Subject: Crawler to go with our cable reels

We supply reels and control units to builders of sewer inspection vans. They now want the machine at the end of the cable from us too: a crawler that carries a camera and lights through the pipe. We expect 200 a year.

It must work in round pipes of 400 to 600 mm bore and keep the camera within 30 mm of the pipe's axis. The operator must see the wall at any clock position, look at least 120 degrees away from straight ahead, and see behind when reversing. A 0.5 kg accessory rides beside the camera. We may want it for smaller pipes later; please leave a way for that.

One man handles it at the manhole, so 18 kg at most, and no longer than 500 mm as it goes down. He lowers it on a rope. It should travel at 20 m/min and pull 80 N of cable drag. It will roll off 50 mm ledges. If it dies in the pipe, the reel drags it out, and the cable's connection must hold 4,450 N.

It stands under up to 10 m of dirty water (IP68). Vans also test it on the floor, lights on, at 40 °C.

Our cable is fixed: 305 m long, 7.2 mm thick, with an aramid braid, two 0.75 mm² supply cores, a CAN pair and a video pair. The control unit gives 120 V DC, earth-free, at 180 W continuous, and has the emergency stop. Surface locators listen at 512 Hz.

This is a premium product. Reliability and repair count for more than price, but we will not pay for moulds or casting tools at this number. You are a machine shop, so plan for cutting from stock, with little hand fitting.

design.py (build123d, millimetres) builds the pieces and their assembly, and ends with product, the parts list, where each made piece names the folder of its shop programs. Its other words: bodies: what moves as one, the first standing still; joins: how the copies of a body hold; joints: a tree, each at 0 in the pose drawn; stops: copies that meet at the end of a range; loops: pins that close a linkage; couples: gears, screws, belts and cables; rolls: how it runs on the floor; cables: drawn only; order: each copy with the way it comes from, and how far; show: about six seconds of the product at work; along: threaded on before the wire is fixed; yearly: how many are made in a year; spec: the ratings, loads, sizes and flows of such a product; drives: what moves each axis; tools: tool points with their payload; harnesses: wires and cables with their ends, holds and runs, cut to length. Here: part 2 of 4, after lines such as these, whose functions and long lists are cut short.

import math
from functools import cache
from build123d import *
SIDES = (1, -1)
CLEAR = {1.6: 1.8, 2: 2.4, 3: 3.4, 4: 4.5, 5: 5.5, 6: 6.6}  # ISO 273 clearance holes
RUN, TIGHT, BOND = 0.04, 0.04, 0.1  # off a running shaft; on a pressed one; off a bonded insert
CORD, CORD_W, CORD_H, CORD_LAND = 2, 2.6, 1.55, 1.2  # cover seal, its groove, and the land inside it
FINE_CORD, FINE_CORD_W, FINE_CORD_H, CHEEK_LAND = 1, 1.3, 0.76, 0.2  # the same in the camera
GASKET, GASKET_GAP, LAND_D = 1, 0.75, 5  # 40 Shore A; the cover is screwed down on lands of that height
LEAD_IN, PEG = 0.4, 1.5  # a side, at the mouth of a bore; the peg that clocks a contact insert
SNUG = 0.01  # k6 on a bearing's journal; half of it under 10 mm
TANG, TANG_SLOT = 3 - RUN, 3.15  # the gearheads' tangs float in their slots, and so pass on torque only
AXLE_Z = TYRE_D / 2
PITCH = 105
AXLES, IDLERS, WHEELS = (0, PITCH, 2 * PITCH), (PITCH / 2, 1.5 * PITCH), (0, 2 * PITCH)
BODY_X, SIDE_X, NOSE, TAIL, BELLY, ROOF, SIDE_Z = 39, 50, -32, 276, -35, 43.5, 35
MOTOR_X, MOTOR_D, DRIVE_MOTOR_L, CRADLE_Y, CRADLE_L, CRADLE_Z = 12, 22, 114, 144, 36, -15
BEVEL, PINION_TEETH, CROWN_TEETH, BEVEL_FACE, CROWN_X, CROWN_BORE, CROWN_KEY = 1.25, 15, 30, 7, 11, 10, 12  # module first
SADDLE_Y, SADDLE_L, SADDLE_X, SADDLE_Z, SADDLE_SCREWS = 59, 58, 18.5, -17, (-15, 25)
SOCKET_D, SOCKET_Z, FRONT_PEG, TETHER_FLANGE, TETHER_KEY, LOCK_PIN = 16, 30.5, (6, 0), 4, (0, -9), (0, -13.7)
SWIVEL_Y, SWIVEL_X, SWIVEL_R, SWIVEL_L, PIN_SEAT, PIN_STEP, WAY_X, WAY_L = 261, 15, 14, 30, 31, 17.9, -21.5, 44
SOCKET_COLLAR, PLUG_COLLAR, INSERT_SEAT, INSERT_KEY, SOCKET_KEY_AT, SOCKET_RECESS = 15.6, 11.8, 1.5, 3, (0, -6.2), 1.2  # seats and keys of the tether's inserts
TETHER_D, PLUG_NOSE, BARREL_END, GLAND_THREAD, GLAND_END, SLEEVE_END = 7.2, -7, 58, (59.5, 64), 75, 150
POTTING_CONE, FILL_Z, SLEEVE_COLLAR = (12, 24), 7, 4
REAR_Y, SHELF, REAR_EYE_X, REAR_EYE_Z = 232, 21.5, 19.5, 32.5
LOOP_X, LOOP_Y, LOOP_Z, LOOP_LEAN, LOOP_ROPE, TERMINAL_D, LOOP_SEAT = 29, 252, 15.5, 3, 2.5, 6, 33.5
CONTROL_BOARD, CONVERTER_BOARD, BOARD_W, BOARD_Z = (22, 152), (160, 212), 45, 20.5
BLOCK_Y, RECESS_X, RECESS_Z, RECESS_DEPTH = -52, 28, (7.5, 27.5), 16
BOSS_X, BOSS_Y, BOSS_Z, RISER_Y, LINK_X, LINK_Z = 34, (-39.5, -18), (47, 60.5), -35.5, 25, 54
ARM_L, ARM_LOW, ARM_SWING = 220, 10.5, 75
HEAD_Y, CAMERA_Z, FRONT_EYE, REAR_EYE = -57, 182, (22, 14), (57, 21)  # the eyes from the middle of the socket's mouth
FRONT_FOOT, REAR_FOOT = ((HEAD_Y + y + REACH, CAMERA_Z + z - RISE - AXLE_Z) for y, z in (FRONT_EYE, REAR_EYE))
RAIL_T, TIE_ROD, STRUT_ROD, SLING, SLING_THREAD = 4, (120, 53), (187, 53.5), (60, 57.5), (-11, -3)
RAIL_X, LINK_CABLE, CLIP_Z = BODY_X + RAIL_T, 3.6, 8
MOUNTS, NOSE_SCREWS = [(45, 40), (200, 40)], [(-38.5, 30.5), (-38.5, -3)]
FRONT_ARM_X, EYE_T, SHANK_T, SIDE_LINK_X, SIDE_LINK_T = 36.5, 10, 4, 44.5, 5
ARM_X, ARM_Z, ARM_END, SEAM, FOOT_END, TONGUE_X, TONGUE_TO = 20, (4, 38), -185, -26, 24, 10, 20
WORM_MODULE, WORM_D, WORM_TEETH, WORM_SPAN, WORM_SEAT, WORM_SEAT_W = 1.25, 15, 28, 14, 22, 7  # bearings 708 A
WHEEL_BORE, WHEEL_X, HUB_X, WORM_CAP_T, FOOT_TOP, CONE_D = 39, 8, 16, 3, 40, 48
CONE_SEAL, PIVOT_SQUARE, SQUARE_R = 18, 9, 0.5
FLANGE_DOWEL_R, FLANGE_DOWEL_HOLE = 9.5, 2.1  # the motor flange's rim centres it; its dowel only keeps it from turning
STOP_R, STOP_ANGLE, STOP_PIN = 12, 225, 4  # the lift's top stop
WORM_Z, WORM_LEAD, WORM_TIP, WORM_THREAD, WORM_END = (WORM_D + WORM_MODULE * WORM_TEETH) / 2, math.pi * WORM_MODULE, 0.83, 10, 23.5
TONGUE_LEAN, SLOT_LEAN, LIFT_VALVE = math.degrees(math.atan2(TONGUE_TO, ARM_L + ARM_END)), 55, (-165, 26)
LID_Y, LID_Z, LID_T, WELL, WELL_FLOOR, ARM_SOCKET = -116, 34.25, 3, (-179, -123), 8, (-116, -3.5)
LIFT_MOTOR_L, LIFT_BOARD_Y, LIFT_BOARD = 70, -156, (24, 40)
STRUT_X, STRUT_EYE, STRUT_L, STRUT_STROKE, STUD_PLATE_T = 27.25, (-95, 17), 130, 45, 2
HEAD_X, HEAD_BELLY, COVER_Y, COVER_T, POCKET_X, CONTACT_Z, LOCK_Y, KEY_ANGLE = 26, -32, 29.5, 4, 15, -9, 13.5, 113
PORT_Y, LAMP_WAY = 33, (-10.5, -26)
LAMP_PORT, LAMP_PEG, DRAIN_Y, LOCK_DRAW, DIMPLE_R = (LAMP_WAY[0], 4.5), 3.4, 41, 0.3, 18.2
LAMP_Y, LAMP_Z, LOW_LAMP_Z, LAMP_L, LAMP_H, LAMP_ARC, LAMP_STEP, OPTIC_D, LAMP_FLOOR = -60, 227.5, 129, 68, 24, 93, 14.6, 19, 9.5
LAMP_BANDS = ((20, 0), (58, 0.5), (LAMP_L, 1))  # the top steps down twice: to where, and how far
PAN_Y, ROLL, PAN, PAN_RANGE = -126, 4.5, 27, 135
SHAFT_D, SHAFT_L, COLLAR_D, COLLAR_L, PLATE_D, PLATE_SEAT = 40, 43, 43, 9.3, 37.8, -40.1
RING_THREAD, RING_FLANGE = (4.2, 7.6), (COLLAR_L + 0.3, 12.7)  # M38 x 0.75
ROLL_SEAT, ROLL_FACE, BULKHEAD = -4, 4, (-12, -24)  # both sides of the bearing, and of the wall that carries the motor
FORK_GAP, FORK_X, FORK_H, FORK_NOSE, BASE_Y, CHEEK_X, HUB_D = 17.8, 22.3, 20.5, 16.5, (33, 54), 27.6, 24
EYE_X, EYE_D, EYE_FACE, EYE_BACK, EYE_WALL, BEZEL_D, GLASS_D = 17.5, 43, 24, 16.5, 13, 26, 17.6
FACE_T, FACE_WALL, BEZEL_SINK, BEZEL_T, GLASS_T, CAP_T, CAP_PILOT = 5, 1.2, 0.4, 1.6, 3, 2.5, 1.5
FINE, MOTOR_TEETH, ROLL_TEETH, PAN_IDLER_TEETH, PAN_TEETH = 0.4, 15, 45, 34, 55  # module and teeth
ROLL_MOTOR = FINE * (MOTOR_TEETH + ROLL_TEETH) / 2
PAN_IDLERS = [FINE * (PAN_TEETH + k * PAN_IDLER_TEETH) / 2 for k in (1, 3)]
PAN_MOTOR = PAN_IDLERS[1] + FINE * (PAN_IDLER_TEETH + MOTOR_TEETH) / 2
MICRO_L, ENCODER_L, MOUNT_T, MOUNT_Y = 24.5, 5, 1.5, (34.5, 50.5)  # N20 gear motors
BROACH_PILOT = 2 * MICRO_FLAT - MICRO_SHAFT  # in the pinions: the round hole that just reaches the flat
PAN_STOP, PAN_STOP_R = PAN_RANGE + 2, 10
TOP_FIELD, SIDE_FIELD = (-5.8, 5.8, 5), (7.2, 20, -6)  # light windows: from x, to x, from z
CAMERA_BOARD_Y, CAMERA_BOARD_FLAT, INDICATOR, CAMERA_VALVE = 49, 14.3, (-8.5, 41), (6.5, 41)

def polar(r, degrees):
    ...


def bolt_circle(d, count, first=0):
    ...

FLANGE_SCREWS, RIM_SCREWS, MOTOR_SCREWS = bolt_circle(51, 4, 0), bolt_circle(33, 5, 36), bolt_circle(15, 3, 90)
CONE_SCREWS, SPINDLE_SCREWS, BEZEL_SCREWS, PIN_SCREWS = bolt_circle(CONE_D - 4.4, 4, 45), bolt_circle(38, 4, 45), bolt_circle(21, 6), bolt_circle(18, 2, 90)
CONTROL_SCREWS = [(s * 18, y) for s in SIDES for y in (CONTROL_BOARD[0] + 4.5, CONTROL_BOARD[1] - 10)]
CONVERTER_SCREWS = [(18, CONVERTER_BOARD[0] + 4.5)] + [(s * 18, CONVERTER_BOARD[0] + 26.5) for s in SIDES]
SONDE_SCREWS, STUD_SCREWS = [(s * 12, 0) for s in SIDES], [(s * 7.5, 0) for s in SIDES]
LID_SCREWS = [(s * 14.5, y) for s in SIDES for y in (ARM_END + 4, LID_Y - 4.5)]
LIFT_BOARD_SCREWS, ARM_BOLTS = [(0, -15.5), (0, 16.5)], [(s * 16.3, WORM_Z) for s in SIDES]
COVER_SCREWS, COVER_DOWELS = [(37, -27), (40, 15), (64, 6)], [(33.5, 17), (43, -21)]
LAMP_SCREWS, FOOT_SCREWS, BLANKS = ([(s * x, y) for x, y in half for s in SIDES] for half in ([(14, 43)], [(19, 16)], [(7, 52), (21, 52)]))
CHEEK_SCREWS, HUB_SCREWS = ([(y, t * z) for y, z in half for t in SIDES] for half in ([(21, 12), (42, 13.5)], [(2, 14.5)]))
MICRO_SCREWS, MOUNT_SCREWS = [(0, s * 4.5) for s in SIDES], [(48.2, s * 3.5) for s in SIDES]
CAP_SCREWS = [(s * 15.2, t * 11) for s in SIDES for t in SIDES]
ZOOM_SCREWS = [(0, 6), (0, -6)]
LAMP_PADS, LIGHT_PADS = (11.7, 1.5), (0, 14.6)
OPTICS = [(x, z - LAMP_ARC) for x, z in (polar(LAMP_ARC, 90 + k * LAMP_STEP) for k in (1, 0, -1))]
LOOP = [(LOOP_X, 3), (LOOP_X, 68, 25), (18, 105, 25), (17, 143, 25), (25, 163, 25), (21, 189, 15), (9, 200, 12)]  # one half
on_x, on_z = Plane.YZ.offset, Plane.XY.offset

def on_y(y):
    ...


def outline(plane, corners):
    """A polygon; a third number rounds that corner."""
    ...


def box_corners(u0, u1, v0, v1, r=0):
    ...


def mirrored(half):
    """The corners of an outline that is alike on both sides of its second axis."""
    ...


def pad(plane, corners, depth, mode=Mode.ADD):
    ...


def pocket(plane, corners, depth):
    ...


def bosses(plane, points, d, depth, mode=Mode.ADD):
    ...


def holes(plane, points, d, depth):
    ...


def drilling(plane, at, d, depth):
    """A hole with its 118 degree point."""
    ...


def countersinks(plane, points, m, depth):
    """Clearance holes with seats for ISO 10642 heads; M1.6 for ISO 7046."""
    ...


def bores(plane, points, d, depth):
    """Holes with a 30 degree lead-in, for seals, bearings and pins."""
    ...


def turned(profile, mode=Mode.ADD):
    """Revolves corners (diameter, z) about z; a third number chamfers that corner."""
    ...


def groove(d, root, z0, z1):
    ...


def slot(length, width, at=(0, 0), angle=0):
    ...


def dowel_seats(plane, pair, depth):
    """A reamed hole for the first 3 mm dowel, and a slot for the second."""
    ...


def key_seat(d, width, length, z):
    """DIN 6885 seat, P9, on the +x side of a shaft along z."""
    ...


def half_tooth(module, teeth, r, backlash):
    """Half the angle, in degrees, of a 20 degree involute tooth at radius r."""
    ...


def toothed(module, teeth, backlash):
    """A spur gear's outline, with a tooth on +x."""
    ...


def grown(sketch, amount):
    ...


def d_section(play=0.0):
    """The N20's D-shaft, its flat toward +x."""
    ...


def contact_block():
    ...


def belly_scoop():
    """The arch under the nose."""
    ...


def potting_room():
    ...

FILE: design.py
def make_plug_barrel():
    """z = 0 bears on the socket's end. The tether's pull wedges the potting in its cone, and an O-ring in its tail seals on the jacket."""
    (start, end), seat = GLAND_THREAD, PLUG_NOSE + INSERT_SEAT
    with BuildPart() as p:
        turned([(PLUG_COLLAR, PLUG_NOSE), (14 - RUN, PLUG_NOSE, 0.4), *groove(14 - RUN, 12.4, -4.15, -2.85), (14 - RUN, 0), (22, 0), (22, 4), (19, 4), (19, 34), (14.5, BARREL_END),
                (10.6, BARREL_END), (10.6, start), (12, start), (12, end, 0.6), (9.6, end), (9.6, end - 2), (TETHER_D + 0.2, end - 2), *potting_room(), (10, seat), (PLUG_COLLAR, seat)])  # M12 x 1
        pocket(on_z(PLUG_NOSE), box_corners(-INSERT_KEY / 2, INSERT_KEY / 2, -8, 0), INSERT_SEAT)
        for s in SIDES:
            pocket(on_x(s * 7), box_corners(-8, 8, 46, BARREL_END), s * 3)  # spanner flats, 14
        holes(on_x(-10), [(0, FILL_Z)], 3, 20)  # the resin's fill and vent holes, under the nut
        holes(on_z(0), [TETHER_KEY], 2, 3)  # the key enters before the contacts
    return p.part


def make_potting():
    """Epoxy round the solder cups and the tether's splayed aramid braid; the cores lie slack in it."""
    with BuildPart() as p:
        turned([(TETHER_D, 1), (TETHER_D, POTTING_CONE[1]), *potting_room(), (10, 1)])
    return p.part


def make_gland_nut():
    """Screwed home on the barrel, it squeezes the sleeve's collar onto the jacket."""
    floor = GLAND_THREAD[1] + SLEEVE_COLLAR
    with BuildPart() as p:
        turned([(12, BARREL_END), (15.5, BARREL_END, 0.5), (15.5, GLAND_END, 1.5), (9, GLAND_END, 0.6), (9, floor), (10.6, floor), (10.6, GLAND_THREAD[1] + 0.5), (12, GLAND_THREAD[1] + 0.5)])  # M12 x 1
        pocket(on_z(floor - 3), outline(Plane.XY, box_corners(-9, 9, -9, 9)) - outline(Plane.XY, bolt_circle(13 / math.cos(math.pi / 6), 6)), GLAND_END)  # hexagon, 13
    return p.part


def make_tether_sleeve():
    """Tapers, so that a sideways pull bends the tether over its whole length."""
    bore, seat, floor = TETHER_D - 0.2, GLAND_THREAD[1] - 0.3, GLAND_THREAD[1] + SLEEVE_COLLAR + 0.3
    with BuildPart() as p:
        turned([(bore, seat), (10.5, seat, 0.3), (10.5, floor), (8.9, floor), (8.9, GLAND_END), (12, GLAND_END, 0.5), (12, GLAND_END + 15), (8.6, SLEEVE_END), (bore, SLEEVE_END)])
    return p.part


def make_plug_nut():
    with BuildPart() as p:
        turned([(24, -9), (30, -9, 0.6), (30, 9, 0.6), (27, 9), (27, 15, 1), (19.2, 15), (19.2, 4), (24.4, 4), (24.4, 1), (24, 1)])  # M24 x 1.5, knurled
        pocket(on_z(9), outline(Plane.XY, box_corners(-20, 20, -20, 20)) - outline(Plane.XY, bolt_circle(24 / math.cos(math.pi / 6), 6)), 6)  # hexagon, 24
        for angle in range(0, 180, 30):
            pocket(on_z(-9), slot(34, 1.7, angle=angle), 0.4)  # the lock pin clicks into these
    return p.part


def make_rear_housing():
    """Carries the reversing camera and its light; y = 0 lies on the body."""
    eyes = [(s * REAR_EYE_X, 0) for s in SIDES]
    with BuildPart() as p:
        pad(on_y(0), mirrored([(25.5, -10.8), (30.7, -6), (30.7, 6), (25.5, 11)]), -12)
        pad(on_z(-11), mirrored([(28.2, 0), (30.7, 2.5), (30.7, 10), (28.7, 12)]), 22, Mode.INTERSECT)
        holes(on_y(0), eyes, 13, -12)
        holes(on_y(0), eyes, 16.4, -0.8)
        holes(on_y(12), eyes, 16, 2)
        countersinks(on_y(12), [(0, 0)], 4, 12)
    return p.part


def make_loop_terminal():
    """As swaged on the rope; z = 0 is the cross hole for its screw."""
    with BuildPart() as p:
        turned([(0, -4), (TERMINAL_D - 0.1, -4, 0.5), (TERMINAL_D - 0.1, 7), (5, 8), (5, 17, 0.5), (0, 17)])
        holes(on_z(17), [(0, 0)], LOOP_ROPE, LOOP[0][1] - 17)
        holes(on_x(-4), [(0, 0)], 3.1, 8)
    return p.part


def make_lowering_loop():
    """Wire rope, as it stands unloaded."""
    rim = outline(Plane.XZ, mirrored(LOOP)).edges()
    path = Wire(rim.sort_by(Axis.Z)[1:])
    with BuildPart() as p:
        with BuildSketch(Plane(path @ 0, z_dir=path % 0)):
            Circle(LOOP_ROPE / 2)
        sweep(path=path)
    return p.part


def bare_board(shape, thickness, screws=(), d=3.2):
    with BuildPart() as p:
        pad(on_z(0), shape, thickness)
        if screws:
            holes(on_z(0), screws, d, thickness)
    return p.part


def make_control_board():
    return bare_board(box_corners(-BOARD_W / 2, BOARD_W / 2, *CONTROL_BOARD, 2), 1.6, CONTROL_SCREWS)


def make_converter_board():
    return bare_board(box_corners(-BOARD_W / 2, BOARD_W / 2, *CONVERTER_BOARD, 2), 1.6, CONVERTER_SCREWS)


# ---------------------------------------------------------------- Lift

def nose_corners(front):
    return [(NOSE, BELLY + 6.5), (-46, -19), (front, -10 - 1.5 * (front - BLOCK_Y)), (front, RECESS_Z[1] + 4 / 3 * (front - BLOCK_Y)), (-40, ROOF)]


def make_front_block():
    with BuildPart() as p:
        pad(on_x(-BODY_X), nose_corners(BLOCK_Y) + [(NOSE, ROOF)], 2 * BODY_X)
        pad(on_z(BELLY), mirrored([(BODY_X - 1.5, BLOCK_Y), (BODY_X, BLOCK_Y + 3), (BODY_X, NOSE)]), ROOF - BELLY, Mode.INTERSECT)
        pad(on_x(-BOSS_X), [(BOSS_Y[0], ROOF), (NOSE, ROOF), (NOSE, BOSS_Z[0]), (BOSS_Y[1], BOSS_Z[0]), (BOSS_Y[1], BOSS_Z[1]), (BOSS_Y[0], BOSS_Z[1])], 2 * BOSS_X)
        belly_scoop()
        pocket(on_y(BLOCK_Y), box_corners(-RECESS_X, RECESS_X, *RECESS_Z, 2.2), -RECESS_DEPTH)  # round corners
        pocket(on_y(BLOCK_Y), box_corners(-RECESS_X, RECESS_X, RECESS_Z[1] - 5, ROOF), -9)
        # The wires rise from the plug to the link cable's socket
        holes(on_y(NOSE), [(0, SOCKET_Z)], SOCKET_D, 2)
        holes(on_y(NOSE), [(0, SOCKET_Z + 3)], 9, 8)
        holes(on_y(NOSE), [(FRONT_PEG[0], SOCKET_Z)], PEG, 2.3 + PEG)
        holes(on_z(BOSS_Z[1]), [(0, RISER_Y)], 4.2, SOCKET_Z + 4 - BOSS_Z[1])
        holes(on_z(BOSS_Z[1]), [(0, RISER_Y)], 5, -5)
        holes(on_x(BOSS_X), [(RISER_Y + 1, LINK_Z)], 5, -BOSS_X - 2)
        holes(on_x(BOSS_X), [(RISER_Y + 1, LINK_Z)], 6, -5.5)
        holes(on_y(BOSS_Y[1]), [(LINK_X, LINK_Z)], 7.5, 18)
        holes(on_y(BOSS_Y[1]), [(LINK_X, LINK_Z)], 8, 7)
        holes(on_z(BOSS_Z[1]), [(LINK_X, BOSS_Y[1] - 3.5)], 3, -4)
        for s in SIDES:
            holes(on_x(s * BODY_X), NOSE_SCREWS, 4, -s * 8.5)
    return p.part


def make_cheek():
    """Covers the rail's front end."""
    with BuildPart() as p:
        pad(on_x(BODY_X), nose_corners(BLOCK_Y + 3) + [(NOSE, ROOF)], SIDE_X - BODY_X)
        chamfer(p.faces().sort_by(Axis.X)[-1].edges().sort_by(Axis.Z)[0], 2.5)
        pad(on_z(BELLY), [(BODY_X, BLOCK_Y + 3), (44, BLOCK_Y + 3), (SIDE_X, BLOCK_Y + 8), (SIDE_X, NOSE), (BODY_X, NOSE)], ROOF - BELLY, Mode.INTERSECT)
        pocket(on_y(NOSE), [(44, ROOF), (SIDE_X, ROOF - 8), (SIDE_X, ROOF)], 20)
        pocket(on_x(BODY_X), [(-43.8, -9.3, 3.2), (NOSE, -9.3), (NOSE, ROOF), (-38.3, ROOF), (-43.8, 36, 4)], RAIL_T)
        countersinks(on_x(SIDE_X), NOSE_SCREWS, 4, BODY_X - SIDE_X)
    return p.part


def make_right_cheek():
    with BuildPart() as p:
        add(make_cheek().mirror(Plane.YZ))
    return p.part


def make_rail():
    """x and y are the carriage's y and z."""
    y, z = REAR_FOOT
    with BuildPart() as p:
        pad(on_z(0), [(-43.5, -9, 3.5), (NOSE - 0.3, -9), (NOSE - 0.3, SIDE_Z + 0.4), (y, SIDE_Z + 0.4, 10), (y + 14, z + 12, 11), (y - 14, z + 12, 20), (FRONT_FOOT[0] - 8, FRONT_FOOT[1] + 9, 20),
                      (145, 64, 30), (52, 64, 15), (20, ROOF, 30), (-38, ROOF), (-43.5, 35.8, 4)], RAIL_T)
        holes(on_z(0), MOUNTS + NOSE_SCREWS + [STRUT_ROD, FRONT_FOOT], CLEAR[4], RAIL_T)
        holes(on_z(0), [TIE_ROD, SLING], CLEAR[5], RAIL_T)
        with BuildSketch():
            with Locations(REAR_FOOT):
                RectangleRounded(PIVOT_SQUARE, PIVOT_SQUARE, SQUARE_R)  # broached H7
        extrude(amount=RAIL_T, mode=Mode.SUBTRACT)
    return p.part


def make_tie_rod():
    with BuildPart() as p:
        turned([(0, -BODY_X), (10, -BODY_X, 0.4), (10, BODY_X, 0.4), (0, BODY_X)])
        for s in SIDES:
            holes(on_z(s * BODY_X), [(0, 0)], 5, -s * 9)
    return p.part


def make_strut_rod():
    x, d = STRUT_X - 2.2, 6 - RUN
    with BuildPart() as p:
        turned([(0, -BODY_X), (d, -BODY_X, 0.2), (d, -x), (10, -x, 0.4), (10, x, 0.4), (d, x), (d, BODY_X, 0.2), (0, BODY_X)])
        for s in SIDES:
            holes(on_z(s * BODY_X), [(0, 0)], 4, -s * 9)
    return p.part


def make_pivot_shaft():
    """It carries the worm wheel and the stop collars. The rails are pressed on its squares, and so take the lift's torque without play."""
    end, d = SIDE_LINK_X + SIDE_LINK_T + 0.2, 12 - RUN
    with BuildPart() as p:
        turned([(0, -end), (8 - RUN, -end, 0.3), (8 - RUN, -RAIL_X - 0.5), (d, 0.5 - RAIL_X), (d, RAIL_X - 0.5), (8 - RUN, RAIL_X + 0.5), (8 - RUN, end, 0.3), (0, end)])
        key_seat(12, 4, 2 * HUB_X, 0)
        for s in SIDES:
            holes(on_z(s * end), [(0, 0)], 5, -s * 11)
            for angle in range(0, 360, 90):
                pocket(Plane(Rot(0, 0, angle) * on_x((PIVOT_SQUARE + TIGHT) / 2).location), box_corners(-7, 7, s * BODY_X, s * end), 3)
    return p.part


def stud(spigot, collar, journal, m, depth):
    """Spigot, collar and journal are (diameter, length); z = 0 is the collar's seat. The spigot is knurled, and pressed in wet with sealant."""
    d, end = spigot[0] + TIGHT, collar[1] + journal[1]
    with BuildPart() as p:
        turned([(0, -spigot[1]), (d, -spigot[1], 0.3), (d, 0), (collar[0], 0), (*collar, 0.5), (journal[0] - RUN, collar[1]), (journal[0] - RUN, end, 0.3), (0, end)])
        holes(on_z(end), [(0, 0)], m, -depth)
    return p.part


def make_arm_stud():
    return stud((8, 5), (14, FRONT_ARM_X - EYE_T / 2 - 1.1 - HEAD_X), (8, EYE_T + 1.3), 5, 11)


def make_link_stud():
    return stud((8, COVER_T), (14, SIDE_LINK_X - 1.1 - HEAD_X), (8, SIDE_LINK_T + 1.3), 5, 11)


def make_strut_stud():
    return stud((6, 5 + STUD_PLATE_T), (9, STRUT_X - 2.2 - ARM_X - STUD_PLATE_T), (6, 4.4), 4, 8.5)


def make_stud_plate():
    """Spreads the strut stud's load over the arm's side."""
    with BuildPart() as p:
        pad(on_z(0), slot(24, 11), STUD_PLATE_T)
        holes(on_z(0), [(0, 0)], 6.2, STUD_PLATE_T)
        countersinks(on_z(STUD_PLATE_T), STUD_SCREWS, 2, -STUD_PLATE_T)
    return p.part


def make_foot_pin():
    """z = 0 bears on the rail's inner face."""
    with BuildPart() as p:
        turned([(4, 0), (8 - RUN, 0, 0.3), (8 - RUN, -4.6), (13, -4.6), (13, -5.5), (4, -5.5)])
    return p.part


def make_sling_stud():
    with BuildPart() as p:
        turned([(0, SLING_THREAD[0]), (5, SLING_THREAD[0], 0.5), (5, 0), (7.5, 0), (7.5, 2.3), (9.5, 2.3), (9.5, 3.3), (5, 3.3), (5, 8.5), (9.5, 8.5), (9.5, 11, 0.8), (0, 11)])  # M5
        pocket(on_z(11), box_corners(-5, 5, -0.8, 0.8), -1.2)  # slot to hold it by
    return p.part


def make_sling_eye():
    """A lug swaged on the sling; the rope leaves toward +x."""
    with BuildPart() as p:
        bosses(on_z(0), [(0, 0)], 13, 2)
        pad(on_z(0), box_corners(0, 10, -2.5, 2.5), 2)
        bosses(on_x(7), [(0, 3.3)], 6.5, 14)
        holes(on_z(0), [(0, 0)], 7.7, 2)
        holes(on_x(10), [(0, 3.3)], 5, 11)
    return p.part


def make_front_arm():
    """From the lower pivot, the upper one on -x. The thick knee carries the head."""
    knee = 34 - ARM_L
    with BuildPart() as p:
        pad(on_z(-EYE_T / 2), [(8, -8, 7.9), (8, 8, 7.9), (-30, 12, 60), (knee + 26, -3, 40), (knee + 8, -9, 15), (4 - ARM_L, 8), (-6.5 - ARM_L, -6.2),
                               (knee + 2, -24, 12), (knee + 22, -16, 40), (-32, -2, 40), (-8, -8, 15)], EYE_T)
        bosses(on_z(-EYE_T / 2), [(-ARM_L, 0)], 18, EYE_T)
        for s in SIDES:
            pocket(on_z(s * SHANK_T / 2), box_corners(knee + 10, 10, -30, 20), s * EYE_T)
        holes(on_z(-EYE_T / 2), [(0, 0), (-ARM_L, 0)], 10, EYE_T)
    return p.part


def make_side_link():
    with BuildPart() as p:
        half = [(8, 8, 7.9), (-8, 8, 15), (-20, 5.5, 15), (20 - ARM_L, 5.5, 15), (8 - ARM_L, 8, 15), (-8 - ARM_L, 8, 7.9)]
        pad(on_z(0), half + [(x, -y, r) for x, y, r in reversed(half)], SIDE_LINK_T)
        holes(on_z(0), [(0, 0), (-ARM_L, 0)], 10, SIDE_LINK_T)
    return p.part


def arm_section(bottom, top=ARM_Z[1]):
    return mirrored([(ARM_X, bottom), (ARM_X, top - 4), (ARM_X - 4, top)])


def make_worm_housing():
    """The rear arm's foot, from the lower pivot; the arm runs toward -y."""
    with BuildPart() as p:
        pad(on_x(-ARM_X), [(SEAM, FOOT_TOP), (SEAM, 0), (-24, -CONE_D / 2, 22), (FOOT_END, -CONE_D / 2, 22), (FOOT_END, FOOT_TOP)], 2 * ARM_X)
        pad(on_y(FOOT_END), arm_section(-CONE_D, FOOT_TOP), FOOT_END - SEAM, Mode.INTERSECT)
        bores(on_y(FOOT_END), [(0, WORM_Z)], WORM_SEAT, FOOT_END + WORM_SPAN + WORM_SEAT_W)
        holes(on_y(SEAM), [(0, WORM_Z)], 15, -6)
        holes(on_y(SEAM), [(0, WORM_Z)], 24, -2)
        holes(on_y(SEAM), [(0, WORM_Z)], 26.6, -0.8)
        holes(on_y(SEAM), [(0, WORM_Z + FLANGE_DOWEL_R)], FLANGE_DOWEL_HOLE, -5)
        holes(on_y(FOOT_END), ARM_BOLTS, CLEAR[3], FOOT_END - SEAM)
        for s in SIDES:
            bores(on_x(s * ARM_X), [(0, 0)], WHEEL_BORE, -s * ARM_X)
            holes(on_x(s * ARM_X), CONE_SCREWS, 2, -s * 7)
    return p.part


def make_cone_flange():
    """z counts from the arm's middle."""
    tip, spigot = BODY_X - 0.2, WHEEL_BORE - RUN
    with BuildPart() as p:
        turned([(14, HUB_X + 0.1, 0.4), (spigot, HUB_X + 0.1, 0.4), *groove(spigot, WHEEL_BORE - 1.6, 17.4, 18.7), (spigot, ARM_X), (CONE_D, ARM_X), (CONE_D, ARM_X + 3, 0.5),
                (34, ARM_X + 3), (22, tip), (CONE_SEAL, tip, 0.3), (CONE_SEAL, tip - 3), (14, tip - 3)])
        holes(on_z(ARM_X), CONE_SCREWS, CLEAR[2], 3)
        holes(on_z(HUB_X), [polar(STOP_R, STOP_ANGLE)], STOP_PIN, 7.7)
    return p.part

def worm_blank():
    tip, end = WORM_D + 2 * WORM_MODULE, WORM_SPAN + WORM_SEAT_W
    with BuildPart() as p:
        turned([(0, -WORM_END), (8, -WORM_END, 0.3), (8, -WORM_SPAN), (11.5, -WORM_SPAN), *groove(11.5, tip, -WORM_THREAD, WORM_THREAD), (11.5, WORM_SPAN), (8, WORM_SPAN), (8, end, 0.3), (0, end)])
    return p.part


def make_worm():
    """One start, right hand."""
    root, top = WORM_D / 2 - 1.25 * WORM_MODULE, WORM_D / 2 + 1.2 * WORM_MODULE
    wide = WORM_TIP / 2 + (top - root) * math.tan(math.radians(20))
    with BuildPart() as turn:
        sweep(outline(Plane.XZ, [(root, -WORM_TIP / 2), (top, -wide), (top, wide), (root, WORM_TIP / 2)]), Edge.make_helix(WORM_LEAD, WORM_LEAD, WORM_D / 2), is_frenet=True)
    with BuildPart() as p:
        add(worm_blank())
        for k in range(-3, 3):
            add(Pos(0, 0, k * WORM_LEAD) * turn.part, mode=Mode.SUBTRACT)
        pocket(on_z(-WORM_END), box_corners(-5, 5, -TANG_SLOT / 2, TANG_SLOT / 2), 5.8)
    return p.part


def make_worm_wheel():
    """Throated: each gap follows the hob round the worm. A tooth lies on +x."""
    m, pitch, hob, sections = WORM_MODULE, WORM_MODULE * WORM_TEETH / 2, WORM_D / 2 + 1.5, []
    for z in (-5.1, -3.4, -1.7, 0, 1.7, 3.4, 5.1):
        shift = hob - math.sqrt(hob ** 2 - z ** 2)
        middle = 180 / WORM_TEETH + math.degrees(math.asin(2 * z / WORM_D)) / WORM_TEETH
        radii = [pitch + shift + h * m for h in (-1.25, -0.6, 0, 0.6, 1.4)]
        flank = [(r, 180 / WORM_TEETH - half_tooth(m, WORM_TEETH, r, 0.1 - 2 * shift * math.tan(math.radians(20)))) for r in radii]
        sections.append(Wire.make_polygon([(*polar(r, middle + s * half), z) for s in SIDES for r, half in flank[::s]]))
    with BuildPart() as p:
        turned([(12, -WHEEL_X, 0.4), (24, -WHEEL_X, 0.5), (24, -5), (WHEEL_BORE - 0.6, -5), (WHEEL_BORE - 0.6, 5), (24, 5), (24, WHEEL_X, 0.5), (12, WHEEL_X, 0.4)])
        Torus(WORM_Z, WORM_D / 2 - m, mode=Mode.SUBTRACT)
        with PolarLocations(0, WORM_TEETH):
            add(Solid.make_loft(sections), mode=Mode.SUBTRACT)
        pocket(on_z(-WHEEL_X), box_corners(0, 7.8, SNUG - 2, 2 - SNUG), 2 * WHEEL_X)  # DIN 6885 keyway, P9
    return p.part


def stop_track(r, half, pin):
    """The arc about -x in which a pin has half degrees of travel each way."""
    half -= math.degrees(0.2 / r)
    with BuildSketch() as s:
        SlotArc(Edge.make_three_point_arc(*[polar(r, 180 + k * half) for k in (-1, 0, 1)]), pin + 0.4)
    return s.sketch


def make_stop_collar():
    """Keyed beside the worm wheel. The cone flange's pin meets the end of its notch at the top of the lift."""
    width = HUB_X - WHEEL_X
    with BuildPart() as p:
        turned([(12, 0), (2 * STOP_R + 2, 0), (2 * STOP_R + 2, width, 0.3), (12, width, 0.4)])
        pocket(on_z(0), stop_track(STOP_R, ARM_LOW + ARM_SWING + 180 - STOP_ANGLE, STOP_PIN), width)
        pocket(on_z(0), box_corners(0, 7.8, -2 - RUN / 2, 2 + RUN / 2), width)  # DIN 6885 keyway, D10
    return p.part


def make_worm_cap():
    d = WORM_SEAT - RUN
    with BuildPart() as p:
        turned([(0, -2), (17, -2), (17, -2.95), (d, -2.95, 0.3), *groove(d, WORM_SEAT - 1.6, -2.05, -0.75), (d, 0), (39.5, 0), (39.5, WORM_CAP_T), (24, WORM_CAP_T), (24, 5, 0.8), (0, 5)])
        pad(on_z(-3), box_corners(-20, 20, -13, 13), 8, Mode.INTERSECT)
        holes(on_z(0), [(x, 0) for x, _ in ARM_BOLTS], CLEAR[3], WORM_CAP_T)
    return p.part


def make_motor_flange():
    """Centres arm and housing on each other."""
    with BuildPart() as p:
        turned([(10, 0), (24 - RUN, 0, 0.3), (24 - RUN, 4, 0.3), (10, 4)])
        countersinks(on_z(4), MOTOR_SCREWS, 2, -4)
        holes(on_z(0), [(0, -FLANGE_DOWEL_R)], 2, 4)
    return p.part


def make_rear_arm():
    tongue = Pos(0, -ARM_L, 0) * Rot(TONGUE_LEAN, 0, 0)
    with BuildPart() as p:
        pad(on_y(SEAM), arm_section(ARM_Z[0]), SEAM - ARM_END)
        fall = Vector(0, LID_Y - SEAM, ARM_Z[1] - FOOT_TOP)
        extrude(outline(on_y(SEAM), arm_section(WORM_Z, FOOT_TOP)), amount=fall.length, dir=fall.normalized())
        pad(Plane(tongue * on_x(-TONGUE_X).location), box_corners(0, 46, -7.5, 7.5), 2 * TONGUE_X)
        bosses(on_x(-TONGUE_X), [(-ARM_L, 0)], 18, 2 * TONGUE_X)
        fillet(p.edges().filter_by(Axis.X).filter_by_position(Axis.Y, ARM_END - 0.1, ARM_END + 0.1).sort_by(SortBy.LENGTH)[:2], 3.2)
        pad(on_z(ARM_Z[0]), box_corners(-8, 8, ARM_SOCKET[0] - 20, ARM_SOCKET[0], 2), -14.5)
        # Motor bore and the well for the board
        holes(on_y(SEAM), [(0, WORM_Z)], MOTOR_D + 0.5, LIFT_MOTOR_L + 14)
        holes(on_y(SEAM), [(0, WORM_Z)], 13, SEAM - WELL[1] + 4)
        holes(on_y(SEAM), [(0, WORM_Z)], 24, 2)
        holes(on_y(SEAM), ARM_BOLTS, 3, 11)
        pocket(on_z(LID_Z), box_corners(-ARM_X, ARM_X, ARM_END, LID_Y), 4)
        pocket(on_z(LID_Z), box_corners(-13, 13, *WELL, 6), WELL_FLOOR - LID_Z)
        bosses(on_z(LID_Z), LID_SCREWS, LAND_D, GASKET_GAP)
        holes(on_z(LID_Z + GASKET_GAP), LID_SCREWS, 3, -7.5)
        bosses(on_z(WELL_FLOOR), [(x, LIFT_BOARD_Y + y) for x, y in LIFT_BOARD_SCREWS], 5, 4)
        holes(on_z(WELL_FLOOR + 4), [(x, LIFT_BOARD_Y + y) for x, y in LIFT_BOARD_SCREWS], 2, -5.5)
        # Wire ways: from the link cable's socket, and through the tongue to the upper pivot
        drilling(on_y(ARM_SOCKET[0]), (0, ARM_SOCKET[1]), 8, 16)
        holes(on_z(ARM_SOCKET[1]), [(0, ARM_SOCKET[0] - 3.5)], 3, -8)
        holes(on_z(WELL_FLOOR), [(0, ARM_SOCKET[0] - 13)], 7, ARM_SOCKET[1] - WELL_FLOOR)
        holes(Plane(tongue * on_y(-9).location), [(0, 0)], 6.8, -60)
        holes(Plane(tongue * on_y(-9).location), [(0, 0)], 8, -8)
        for s in SIDES:
            holes(on_x(s * ARM_X), [STRUT_EYE], 6, -s * 6)
            holes(on_x(s * ARM_X), [(STRUT_EYE[0] + u, STRUT_EYE[1] + v) for u, v in STUD_SCREWS], 2, -s * 5.5)
            bores(on_x(s * TONGUE_X), [(-ARM_L, 0)], 10, -s * TONGUE_X)
        holes(on_x(ARM_X), [LIFT_VALVE], 5, -8)
    return p.part


def make_arm_lid():
    with BuildPart() as p:
        pad(on_z(0), box_corners(-18.5, 18.5, ARM_END, LID_Y - 0.3, 1.5), LID_T)
        pad(on_y(LID_Y), mirrored([(18.5, 0), (18.5, LID_T - 1), (17.5, LID_T)]), LID_Y - ARM_END, Mode.INTERSECT)
        holes(on_z(0), LID_SCREWS, CLEAR[3], LID_T)
    return p.part


def gasket(shape, opening, lands, dowels=()):
    with BuildPart() as p:
        pad(on_z(0), shape, GASKET)
        pocket(on_z(0), opening, GASKET)
        holes(on_z(0), lands, LAND_D + 0.4, GASKET)
        if dowels:
            holes(on_z(0), dowels, CLEAR[3], GASKET)
    return p.part


def make_lid_gasket():
    return gasket(box_corners(-18.5, 18.5, ARM_END, LID_Y - 0.3, 1.5), box_corners(-13, 13, *WELL, 6), LID_SCREWS)


def make_lift_board():
    w, length = LIFT_BOARD
    return bare_board(box_corners(-w / 2, w / 2, -length / 2, length / 2, 3), 1.6, LIFT_BOARD_SCREWS, 2.2)


def head_corners(front, top):
    return [(front, HEAD_BELLY), (63, HEAD_BELLY), (63, -8, 3.2), (69, -2), (69, top - 4), (65, top), (front, top)]


def wire_pocket():
    """Under each cover of the head: from the pivot to the socket and to the lamp's port."""
    return [(48, -28, 3.2), (59, -28, 3.2), (59, 11, 3), (63.3, 17, 4), (63.3, 27.3, 6), (47, 27.3, 2.2), (48, 15)]


def make_head():
    """From the middle of the socket's mouth."""
    seat, arch = HEAD_X - COVER_T - GASKET_GAP, LAMP_ARC - LAMP_H / 2
    crown = LAMP_Z - CAMERA_Z - LAMP_H / 2
    with BuildPart() as p:
        pad(on_x(-HEAD_X), head_corners(0, crown + 1), 2 * HEAD_X)
        bosses(on_y(70), [(0, crown - arch)], 2 * arch, 70, Mode.INTERSECT)
        # Camera socket with its keyway, lock screws and contacts. It seals at its floor, and a drain lets air and water out ahead of the shaft
        bores(on_y(0), [(0, 0)], SHAFT_D, -SHAFT_L - 0.2)
        holes(on_y(0), [polar(21, KEY_ANGLE)], 5, -9)
        pocket(on_y(SHAFT_L + 0.2), grown(contact_block(), CORD_W), -1.5)
        pocket(on_y(SHAFT_L + 0.2), contact_block(), -3.3)
        holes(on_y(SHAFT_L), [(0, CONTACT_Z)], 8, -6)
        holes(on_z(HEAD_BELLY), [(0, DRAIN_Y)], 3.6, 13)
        holes(on_x(-HEAD_X), [(LOCK_Y, 0)], 5, 2 * HEAD_X)
        # Slot for the rear arm's tongue
        pocket(Plane(Pos(0, *REAR_EYE) * Rot(-SLOT_LEAN, 0, 0)).offset(-10.2), mirrored([(TONGUE_X + 0.25, -13, 3.2), (TONGUE_X + 0.25, 50)]), 30)
        pocket(on_x(-HEAD_X), box_corners(48, 59, -28, -2, 3.2), 2 * HEAD_X)
        for s in SIDES:
            pocket(on_x(s * seat), box_corners(COVER_Y, 70, HEAD_BELLY, crown), s * 5)
            pocket(on_x(s * POCKET_X), wire_pocket(), s * 8)
            bores(on_x(s * POCKET_X), [REAR_EYE], 10, -s * POCKET_X)
            bosses(on_x(s * seat), COVER_SCREWS, LAND_D, s * GASKET_GAP)
            holes(on_x(s * (seat + GASKET_GAP)), COVER_SCREWS, 3, -s * 6)
            holes(on_x(s * seat), COVER_DOWELS, 3, -s * 4)
            holes(on_x(s * HEAD_X), [FRONT_EYE], 8, -s * 6)
        # Ways to both lamps, and their screws
        pocket(on_x(seat), slot(18, 4.5, (42.5, 23.5)), -4)
        holes(on_x(seat), [(PORT_Y + 2.75, 23.5)], 3.6, -seat)
        bores(on_z(crown), [(0, PORT_Y)], 10, 28 - crown)
        holes(on_z(28), [(0, PORT_Y + 1.8)], 6, -6.5)
        holes(on_z(28), [(0, PORT_Y - LAMP_PEG)], PEG, -PEG - 0.3)
        holes(on_z(23), LAMP_SCREWS, 3, 11)
        drilling(on_y(63), LAMP_WAY, 6.8, 59)
        holes(on_y(63), [LAMP_WAY], 8, 5)
        holes(on_z(HEAD_BELLY), [LAMP_PORT], 3.6, LAMP_WAY[1] + 2 - HEAD_BELLY)
        holes(on_z(HEAD_BELLY), [LAMP_PORT], 5, 1.8)
        holes(on_z(HEAD_BELLY), [LAMP_PORT], 7.4, 0.8)
        holes(on_z(HEAD_BELLY), FOOT_SCREWS, 3, 8.5)
    return p.part


def make_head_cover():
    with BuildPart() as p:
        pad(on_z(0), head_corners(COVER_Y + 0.3, 29.5), COVER_T)
        holes(on_z(0), COVER_SCREWS, CLEAR[3], COVER_T)
        holes(on_z(0), [REAR_EYE], 8, COVER_T)
        dowel_seats(on_z(0), COVER_DOWELS, COVER_T)
    return p.part


def make_head_gasket():
    return gasket(head_corners(COVER_Y + 0.3, 29.5), wire_pocket(), COVER_SCREWS, COVER_DOWELS)


def make_head_pin():
    """Hollow for the wires; z = 0 is the flange's seat."""
    wall = TONGUE_X + 0.25 - POCKET_X
    with BuildPart() as p:
        turned([(6, -11.5, 0.4), (10 - RUN, -11.5, 0.4), *groove(10 - RUN, 8.4, -7.65, -6.35), (10 - RUN, wall), (10 + TIGHT, wall + 0.3), (10 + TIGHT, 0), (12, 0), (12, 0.8), (6, 0.8, 0.8)])
    return p.part


# ---------------------------------------------------------------- Lamps

def lamp_outline(inset=0.0):
    with BuildSketch() as s:
        SlotArc(Edge.make_three_point_arc(*OPTICS), LAMP_H - 2 * inset)
    return s.sketch


def lamp_room():
    pocket(on_y(0), lamp_outline(1), -2)
    pocket(on_y(0), lamp_outline(2.2), -LAMP_FLOOR)


def make_lamp_housing():
    screws = [(x, y + HEAD_Y - LAMP_Y) for x, y in LAMP_SCREWS]
    port, seat = PORT_Y + HEAD_Y - LAMP_Y, CAMERA_Z + 37 - LAMP_Z
    with BuildPart() as p:
        for length, drop in LAMP_BANDS:
            pad(on_y(0), lamp_outline() - (lamp_outline() - Pos(0, -drop) * lamp_outline()) if drop else lamp_outline(), -length)
        pad(on_z(-16), mirrored([(37, 0), (37, 20), (32, LAMP_L, 9)]), 30, Mode.INTERSECT)
        lamp_room()
        pocket(on_y(LAMP_FLOOR), slot(32, 12, (0, -1)), -6)
        holes(on_y(0), [(0, 0)], 13, -LAMP_L)
        holes(on_y(LAMP_L), [(0, 0)], 16, 2)
        holes(on_z(seat), [(0, port)], 10, -7)
        holes(on_z(0), [(0, port - 1)], 5, seat)
        holes(on_z(seat), [(0, port + LAMP_PEG)], PEG, 3)
        holes(on_z(-15), screws, CLEAR[3], 30)
        holes(on_z(5.5), screws, 6.2, 8)
        for x, y in BLANKS:
            holes(on_z(6.5 - x ** 2 / (2 * LAMP_ARC + LAMP_H)), [(x, y)], 3, 8)
    return p.part


def make_lower_lamp():
    """Drawn like the upper lamp; it hangs turned over, its foot under the head."""
    foot = LOW_LAMP_Z - CAMERA_Z - HEAD_BELLY
    with BuildPart() as p:
        pad(on_y(0), lamp_outline(), -13)
        pad(on_x(-24), [(3, -8), (3, foot), (30, foot), (30, foot + 4), (13, foot + 4), (13, -8)], 48)
        lamp_room()
        holes(on_y(LAMP_FLOOR), [LAMP_PADS], 8, -1.5)
        holes(on_z(foot), [(-LAMP_PORT[0], LAMP_PORT[1] + HEAD_Y - LAMP_Y)], 5, 4)
        holes(on_z(foot), [(-LAMP_PORT[0], 6.7)], 3.2, 13)
        countersinks(on_z(foot + 4), [(x, y + HEAD_Y - LAMP_Y) for x, y in FOOT_SCREWS], 3, -4)
    return p.part


def make_lamp_face():
    with BuildPart() as p:
        pad(on_z(0), lamp_outline(1.1), 2)
        holes(on_z(0), OPTICS, OPTIC_D + 0.1, 2)
    return p.part


def make_lamp_board():
    return bare_board(lamp_outline(2.6), 1.6)


# ---------------------------------------------------------------- Camera

def make_camera_shaft():
    """The camera's fixed rear housing; z = 0 lies on the head and z points forward."""
    d, (z0, z1) = SHAFT_D - 0.06, RING_THREAD
    with BuildPart() as p:
        turned([(0, BULKHEAD[1]), (36.6, BULKHEAD[1]), (36.6, PLATE_SEAT), (PLATE_D, PLATE_SEAT), (PLATE_D, -SHAFT_L), (d, -SHAFT_L, 0.5), (d, 0), (COLLAR_D, 0), (COLLAR_D, COLLAR_L, 0.3),
                (38.4, COLLAR_L, 0.3), (38.4, z1), (38, z1), (38, z0), (38.4, z0), (38.4, z0 - 1.5), (36, z0 - 1.5, 0.3), (36, ROLL_SEAT), (33.6, ROLL_SEAT), (33.6, BULKHEAD[0]),
                (0, BULKHEAD[0])])  # M38 x 0.75; seat for the crossed roller bearing
        holes(on_z(BULKHEAD[0]), [(0, 0)], 10, -12)
        pocket(on_z(BULKHEAD[0] - MOUNT_T), box_corners(-ROLL_MOTOR - 5.2, 5.2 - ROLL_MOTOR, -8.6, 8.6, 3.2), -12)
        holes(on_z(BULKHEAD[0]), [(-ROLL_MOTOR, 0)], 4, -MOUNT_T)
        countersinks(on_z(BULKHEAD[0]), [(x - ROLL_MOTOR, y) for x, y in MICRO_SCREWS], 1.6, -MOUNT_T)
        pocket(on_z(PLATE_SEAT), box_corners(17, 21, -2, 2), -3)  # clocks the contact plate
        holes(Plane(Rot(0, 0, KEY_ANGLE) * on_x(17.6).location), [(0, ROLL_SEAT - 2.5)], 3, 5)
        # The lock screws' points bear on the rear flanks of these dimples, and so draw the shaft home
        with Locations(*[Pos(s * DIMPLE_R, 0, LOCK_DRAW - LOCK_Y) * Rot(0, 90 * s, 0) for s in SIDES]):
            Cone(0, 2, 2, align=(Align.CENTER, Align.CENTER, Align.MIN), mode=Mode.SUBTRACT)
    return p.part


def make_camera_plug():
    """z = 0 is its seat in the shaft."""
    with BuildPart() as p:
        bosses(on_z(0), [(0, 0)], PLATE_D - BOND, -3)
        pad(on_z(0), box_corners(17, 19.4, BOND / 2 - 2, 2 - BOND / 2), -3)
    return p.part


def make_clamp_ring():
    """Its nose clamps the bearing, while its flange stays clear of the collar; it seals on the spindle."""
    z, (back, front) = RING_THREAD[1], RING_FLANGE
    with BuildPart() as p:
        turned([(30, ROLL_FACE), (38, ROLL_FACE, 0.5), *groove(38, 36.8, z, z + 1.3), (38, back), (COLLAR_D, back), (COLLAR_D, front, 0.2), (24.1, front, 0.3), *groove(24.1, 26.56, 11.2, 9.2),
                (24.1, ROLL_FACE + 0.6), (30, ROLL_FACE + 0.6)])
        for s in SIDES:
            holes(on_x(s * COLLAR_D / 2), [(0, (back + front) / 2)], 2, -s * 3.5)  # for a pin spanner
    return p.part


def make_spindle():
    """The fork's neck and rear cover, hollow for the wires. Its spigot presses on the board through an O-ring."""
    d = 20 + SNUG
    face, board = HEAD_Y - PAN_Y - BASE_Y[1], HEAD_Y - PAN_Y - CAMERA_BOARD_Y - 1 - FINE_CORD_H
    with BuildPart() as p:
        turned([(6, BULKHEAD[0] + 1), (13, BULKHEAD[0] + 1, 0.3), (13, ROLL_SEAT - 2.6), (d, ROLL_SEAT - 2.6, 0.3), *groove(d, 19, ROLL_SEAT - 1.3, ROLL_SEAT), (d, ROLL_FACE), (24, ROLL_FACE, 0.4),
                (24, face - 2), (COLLAR_D, face - 2, 0.3), (COLLAR_D, face), (31 - RUN, face), (31 - RUN, board, 0.3), (28.6, board), (28.6, face), (16, face), (16, ROLL_SEAT + 3),
                (10, ROLL_SEAT + 3), (10, ROLL_SEAT - 3), (6, ROLL_SEAT - 3)])  # DIN 471 groove
        countersinks(on_z(face - 2), SPINDLE_SCREWS, 2, 2)
    return p.part


def fine_gear(teeth, bore, width):
    with BuildPart() as p:
        pad(on_z(0), toothed(FINE, teeth, 0.04), width)
        holes(on_z(0), [(0, 0)], bore, width)
    return p.part


def make_roll_gear():
    return fine_gear(ROLL_TEETH, 14, 4.4)


def make_pinion():
    """The flat in its bore takes the motor's torque."""
    width = 2.8
    with BuildPart() as p:
        add(fine_gear(MOTOR_TEETH, BROACH_PILOT, width))
        pocket(on_z(0), d_section(), width)
    return p.part


def make_pan_idler():
    return fine_gear(PAN_IDLER_TEETH, 3.03, 2.8)


def trunnion_stem():
    """z counts from the camera's middle."""
    return [(7 + TIGHT, 13, 0.3), (7 + TIGHT, EYE_X), (7.6, EYE_X), (8, EYE_X + 0.5), (8, FORK_X + RUN), (9.2, FORK_X + RUN), (9.2, FORK_X + 0.3)]


def make_pan_gear():
    return fine_gear(PAN_TEETH, 8, 3)


def make_gear_trunnion():
    with BuildPart() as p:
        turned([(0, 13), *trunnion_stem(), (7, FORK_X + 0.3), (7, FORK_X + 3.6, 0.3), (0, FORK_X + 3.6)])
    return p.part


def make_wire_trunnion():
    with BuildPart() as p:
        turned([(5, 13, 0.4), *trunnion_stem(), (9.2, FORK_X + 0.8), (5, FORK_X + 0.8, 1)])
    return p.part


def fork_outline():
    with BuildSketch() as s:
        Circle(FORK_NOSE)
        add(outline(Plane.XY, [polar(FORK_NOSE, 97), polar(FORK_NOSE, -97), (BASE_Y[0], -FORK_H), (BASE_Y[1], -FORK_H), (BASE_Y[1], FORK_H), (BASE_Y[0], FORK_H)]))
    return s.sketch


def cheek_room():
    with BuildSketch() as s:
        Circle(11.7)
        add(outline(Plane.XY, box_corners(0, MOUNT_Y[1] + 0.4, -8, 8, 3.2)))
        fillet(s.vertices().filter_by(lambda v: 5 < v.X < 10), 5)
    return s.sketch


def mount_corners(gap=0.0):
    return box_corners(MOUNT_Y[0] - gap, MOUNT_Y[1] + gap, -7.6 - gap, 7.6 + gap, 3.2)


def make_motor_plate():
    """Carries the pan motor, which goes into the fork with it."""
    with BuildPart() as p:
        pad(on_z(0), mount_corners(), MOUNT_T)
        holes(on_z(0), [(PAN_MOTOR, 0)], 4, MOUNT_T)
        countersinks(on_z(MOUNT_T), MOUNT_SCREWS + [(PAN_MOTOR + x, y) for x, y in MICRO_SCREWS], 1.6, -MOUNT_T)
    return p.part


def camera_board_outline(gap=0.0):
    """The flat keys the board, and so its tilt sensor, to the fork."""
    with BuildSketch() as s:
        Circle(15.3 + gap)
        add(outline(Plane.XY, box_corners(-CAMERA_BOARD_FLAT - gap, 20, -20, 20)), mode=Mode.INTERSECT)
        fillet(s.vertices().sort_by(Axis.X)[:2], 6 + gap)
    return s.sketch


def make_fork():
    with BuildPart() as p:
        pad(on_x(-FORK_X), fork_outline(), 2 * FORK_X)
        pocket(on_z(-FORK_H), mirrored([(FORK_GAP, -20), (FORK_GAP, BASE_Y[0], 3.2)]), 2 * FORK_H)  # round corners
        # Room for motor and board
        holes(on_y(BASE_Y[1]), [(0, 0)], 28.6, BASE_Y[1] - BASE_Y[0] - 2)
        holes(on_y(BASE_Y[1]), [(0, 0)], 31, BASE_Y[1] - CAMERA_BOARD_Y - 1)
        pocket(on_y(BASE_Y[1]), camera_board_outline(0.1), BASE_Y[1] - CAMERA_BOARD_Y)
        holes(on_y(BASE_Y[1]), [(0, 0)], 33.6, 0.8)
        holes(on_y(BASE_Y[1]), SPINDLE_SCREWS, 2, 6)
        holes(on_x(FORK_X), [(PAN_MOTOR, 0)], 10.2, -10)
        pocket(on_x(-FORK_X), mount_corners(0.1), MOUNT_T)
        pocket(on_x(-FORK_X), box_corners(PAN_MOTOR - 5.2, PAN_MOTOR + 5.2, -7.4, 7.4, 2.1), 11)
        holes(on_x(MOUNT_T - FORK_X), MOUNT_SCREWS, 1.6, 4.5)
        holes(on_x(FORK_X), [(PAN_STOP_R, 0)], 3, FORK_GAP - FORK_X)
        holes(on_x(-FORK_X), [(y, 0) for y in PAN_IDLERS], 3, 2.6)
        holes(on_x(-FORK_X), [(0, 0)], 8.2, 2 * FORK_X)
        holes(on_z(FORK_H), [INDICATOR, CAMERA_VALVE], 5, -12)
        for s in SIDES:
            holes(on_x(s * FORK_X), [(0, 0)], 12, -s * 2.5)  # bearing MR128
            holes(on_x(s * FORK_X), [(0, 0)], 11, -s * 2.8)
            holes(on_x(s * FORK_X), [(0, 0)], 9.7, -s * 4)  # gland of the trunnion's O-ring
            pocket(on_x(s * FORK_X), grown(cheek_room(), CHEEK_LAND + FINE_CORD_W) - grown(cheek_room(), CHEEK_LAND), -s * FINE_CORD_H)
            holes(on_x(s * FORK_X), HUB_SCREWS, 1.6, s * (FORK_GAP - FORK_X))
            holes(on_x(s * FORK_X), CHEEK_SCREWS, 2, -s * 5.5)
    return p.part


def make_cheek_cover():
    """z counts from the camera's middle."""
    seat = FORK_X
    with BuildPart() as p:
        pad(on_z(seat), fork_outline(), CHEEK_X - seat)
        fillet(p.faces().sort_by(Axis.Z)[-1].edges().sort_by(Axis.X)[:-1], 4)
        turned([(0, CHEEK_X), (HUB_D, CHEEK_X), (HUB_D, CHEEK_X + 1.2), (0, CHEEK_X + 1.2)])
        pocket(on_z(seat), cheek_room(), CHEEK_X - 1.5 - seat)
        holes(on_z(seat), [(0, 0)], 16, CHEEK_X - 0.1 - seat)
        holes(on_z(seat), CHEEK_SCREWS, CLEAR[2], 6)
        holes(on_z(seat + 2.4), CHEEK_SCREWS, 4.2, 4)
        holes(on_z(seat), HUB_SCREWS, CLEAR[1.6], 6)
        holes(on_z(seat + 2), HUB_SCREWS, 3.2, 4)
    return p.part


def eye_outline(inset=0.0):
    with BuildSketch() as s:
        Circle(EYE_D / 2 - inset)
        Rectangle(2 * (EYE_X - inset), EYE_D + 1, mode=Mode.INTERSECT)
    return s.sketch


def eye_room():
    return outline(Plane.XY, box_corners(-12.4, 12.4, -17, 17, 8))


def light_ring(gap=0.0):
    """The room behind the face, for the light's window and board."""
    with BuildSketch() as s:
        add(eye_outline(0.8 + gap))
        fillet(s.vertices().filter_by(lambda v: abs(v.Y) > 1), 3)
        Circle(12.5 + gap, mode=Mode.SUBTRACT)
    return s.sketch


def light_field(x0, x1, z0):
    """One of the three openings between bezel and rim."""
    with BuildSketch() as s:
        add(eye_outline(1.7))
        add(outline(Plane.XY, box_corners(x0, x1, z0, EYE_D)), mode=Mode.INTERSECT)
        Circle(BEZEL_D / 2 + 0.6, mode=Mode.SUBTRACT)
        fillet(s.vertices().filter_by(lambda v: abs(v.Y) > 1), 0.9)
    return s.sketch


def make_optical_housing():
    """Its front wall holds the gas fill; the light lies outside it, and its two leads are potted in the one hole."""
    wall = on_y(FACE_T - EYE_FACE)
    with BuildPart() as p:
        pad(wall, eye_outline(), FACE_T - EYE_FACE - EYE_BACK)
        pocket(on_y(EYE_BACK), eye_room(), EYE_BACK + EYE_WALL)
        pocket(on_y(EYE_BACK), grown(eye_room(), FINE_CORD_W), FINE_CORD_H)
        holes(wall, [(0, 0)], GLASS_D + 0.2, -0.8)
        holes(wall, [(0, 0)], 14, -7)
        holes(wall, BEZEL_SCREWS, 1.6, -5)
        holes(wall, [LIGHT_PADS], 4.4, -7)
        holes(on_y(EYE_BACK), CAP_SCREWS, 1.6, 5)
        holes(on_x(-EYE_X), [(0, 0)], 7, 2 * EYE_X)
        pocket(on_x(EYE_X), Rot(0, 0, 180) * stop_track(PAN_STOP_R, PAN_STOP, 3), -1.6)
    return p.part


def make_eye_face():
    """Holds the light's window from in front. The bezel's screws clamp it on the housing, and its room is filled with clear silicone."""
    face = on_y(-EYE_FACE)
    with BuildPart() as p:
        pad(face, eye_outline(), -FACE_T)
        pocket(on_y(FACE_T - EYE_FACE), light_ring(), FACE_T - FACE_WALL)
        holes(face, [(0, 0)], BEZEL_D + 2.6, -BEZEL_SINK)
        holes(face, [(0, 0)], GLASS_D + 0.2, -FACE_T)
        holes(face, BEZEL_SCREWS, CLEAR[1.6], -FACE_T)
        for field in (TOP_FIELD, SIDE_FIELD, (-SIDE_FIELD[1], -SIDE_FIELD[0], SIDE_FIELD[2])):
            pocket(face, light_field(*field), -FACE_WALL)
    return p.part


def make_eye_cap():
    """Its pilot centres the zoom block, and is the inner wall of the seal's groove."""
    with BuildPart() as p:
        pad(on_z(0), eye_outline(), CAP_T)
        pad(on_z(0), grown(eye_room(), -RUN), -CAP_PILOT)
        countersinks(on_z(CAP_T), CAP_SCREWS, 1.6, -CAP_T)
        countersinks(on_z(CAP_T), ZOOM_SCREWS, 2, -CAP_T - CAP_PILOT)
    return p.part


def make_bezel():
    """Its spigot presses the glass on its O-ring."""
    glass = BEZEL_SINK + GLASS_T - FACE_T
    with BuildPart() as p:
        turned([(16.2, glass), (GLASS_D + 0.1, glass, 0.2), (GLASS_D + 0.1, 0), (BEZEL_D, 0), (BEZEL_D, BEZEL_T, 0.3), (16.2, BEZEL_T, 0.3)])
        countersinks(on_z(BEZEL_T), BEZEL_SCREWS, 1.6, -BEZEL_T)
    return p.part


def make_light_window():
    with BuildPart() as p:
        pad(on_z(0), light_ring(0.1), 1.5)
    return p.part


def make_light_board():
    return bare_board(light_ring(0.15), 0.8)


def make_camera_board():
    return bare_board(camera_board_outline(), 1)


# ---------------------------------------------------------------- Places

def across(s, x, y=0, z=0):
    """On side s, its z pointing outward and its x to the rear."""
    return Plane((s * x, y, z), (0, 1, 0), (s, 0, 0)).location


def flat(s, x, thickness, y=0, z=0):
    """A plate on side s, from x outward, the same way up on both sides."""
    return across(1, x if s > 0 else -x - thickness, y, z)


def ahead(x, y, z):
    return Plane((x, y, z), (1, 0, 0), (0, -1, 0)).location


def astern(x, y, z):
    return Plane((x, y, z), (1, 0, 0), (0, 1, 0)).location


def down(x, y, z):
    return Pos(x, y, z) * Rot(180, 0, 0)


def spin(degrees):
    return Rot(0, 0, degrees)


def up(z):
    return Pos(0, 0, z)


def point(frame, x=0, y=0, z=0):
    return [round(v, 4) for v in (frame * Pos(x, y, z)).position]


def way(frame, x, y, z):
    return [round(v, 6) for v in (frame * Pos(x, y, z)).position - frame.position]


CAR, HEAD = Pos(0, 0, AXLE_Z), Pos(0, HEAD_Y, CAMERA_Z)
ARM, FRONT_ARM = (CAR * Pos(0, *foot) * Rot(-ARM_LOW, 0, 0) for foot in (REAR_FOOT, FRONT_FOOT))
TONGUE = ARM * Pos(0, -ARM_L, 0) * Rot(TONGUE_LEAN, 0, 0)
NECK = HEAD * ahead(0, 0, 0)
SPINDLE = NECK * spin(ROLL)
FORK = Pos(0, PAN_Y, CAMERA_Z) * Rot(0, -ROLL, 0)
EYE = FORK * Rot(-PAN, 0, 0)
LAMPS = LAMP, LOW_LAMP = Pos(0, LAMP_Y, LAMP_Z), Pos(0, LAMP_Y, LOW_LAMP_Z) * Rot(0, 180, 0)
SWIVEL = CAR * Pos(0, SWIVEL_Y, 0)
TETHER = SWIVEL * astern(0, SWIVEL_L, 0)
PLUG = TETHER * up(17)
REAR = CAR * Pos(0, REAR_Y, REAR_EYE_Z)
LOOP_AT, SADDLE = CAR * Pos(0, LOOP_Y, LOOP_Z) * Rot(-LOOP_LEAN, 0, 0), CAR * Pos(0, SADDLE_Y, 0)
CONE_AT = [ARM * across(s, 0) * spin(STOP_ANGLE * (s - 1)) for s in SIDES]

SLING_AT = [CAR * across(s, RAIL_X + 0.1, *SLING) for s in SIDES]
AXLE_AT = [CAR * across(s, 0, y) * spin(-90 * s * (y == PITCH)) for s in SIDES for y in AXLES]
IDLER_AT = [CAR * across(s, 0, y) * spin(180 * (y > PITCH)) for s in SIDES for y in IDLERS]
WHEEL_AT, MIDDLE_AT, FLANGE_AT = ([CAR * across(s, 0, y) for s in SIDES for y in places] for places in (WHEELS, [PITCH], AXLES))
MOTOR_AT = [CAR * astern(s * MOTOR_X, CRADLE_Y, 0) for s in SIDES]
ROTOR_AT = [at * spin(90 - 90 * s / PINION_TEETH) for s, at in zip(SIDES, MOTOR_AT)]
PINION_AT = [CAR * ahead(s * MOTOR_X, AXLES[2], 0) * spin(90 * s / PINION_TEETH - 90) for s in SIDES]
PIN_AT = [SWIVEL * across(s, PIN_SEAT) for s in SIDES]
LIFT_MOTOR = ARM * astern(0, SEAM - 2, WORM_Z)
WORM_PHASE = spin(90 - (90 - ARM_LOW) * WORM_TEETH)
STRUT_TOP, STRUT_FOOT = Vector(point(ARM, 0, *STRUT_EYE)), Vector(point(CAR, 0, *STRUT_ROD))
STRUT_WAY = (STRUT_TOP - STRUT_FOOT).normalized()
ROLL_DRIVE, PAN_DRIVE = NECK * Pos(-ROLL_MOTOR, 0, BULKHEAD[0] - MOUNT_T), FORK * across(-1, FORK_X - MOUNT_T, PAN_MOTOR)
LINK_SOCKETS = CAR * astern(LINK_X, BOSS_Y[1], LINK_Z), ARM * astern(0, *ARM_SOCKET)
CLIP = CAR * Pos(15, *TIE_ROD)
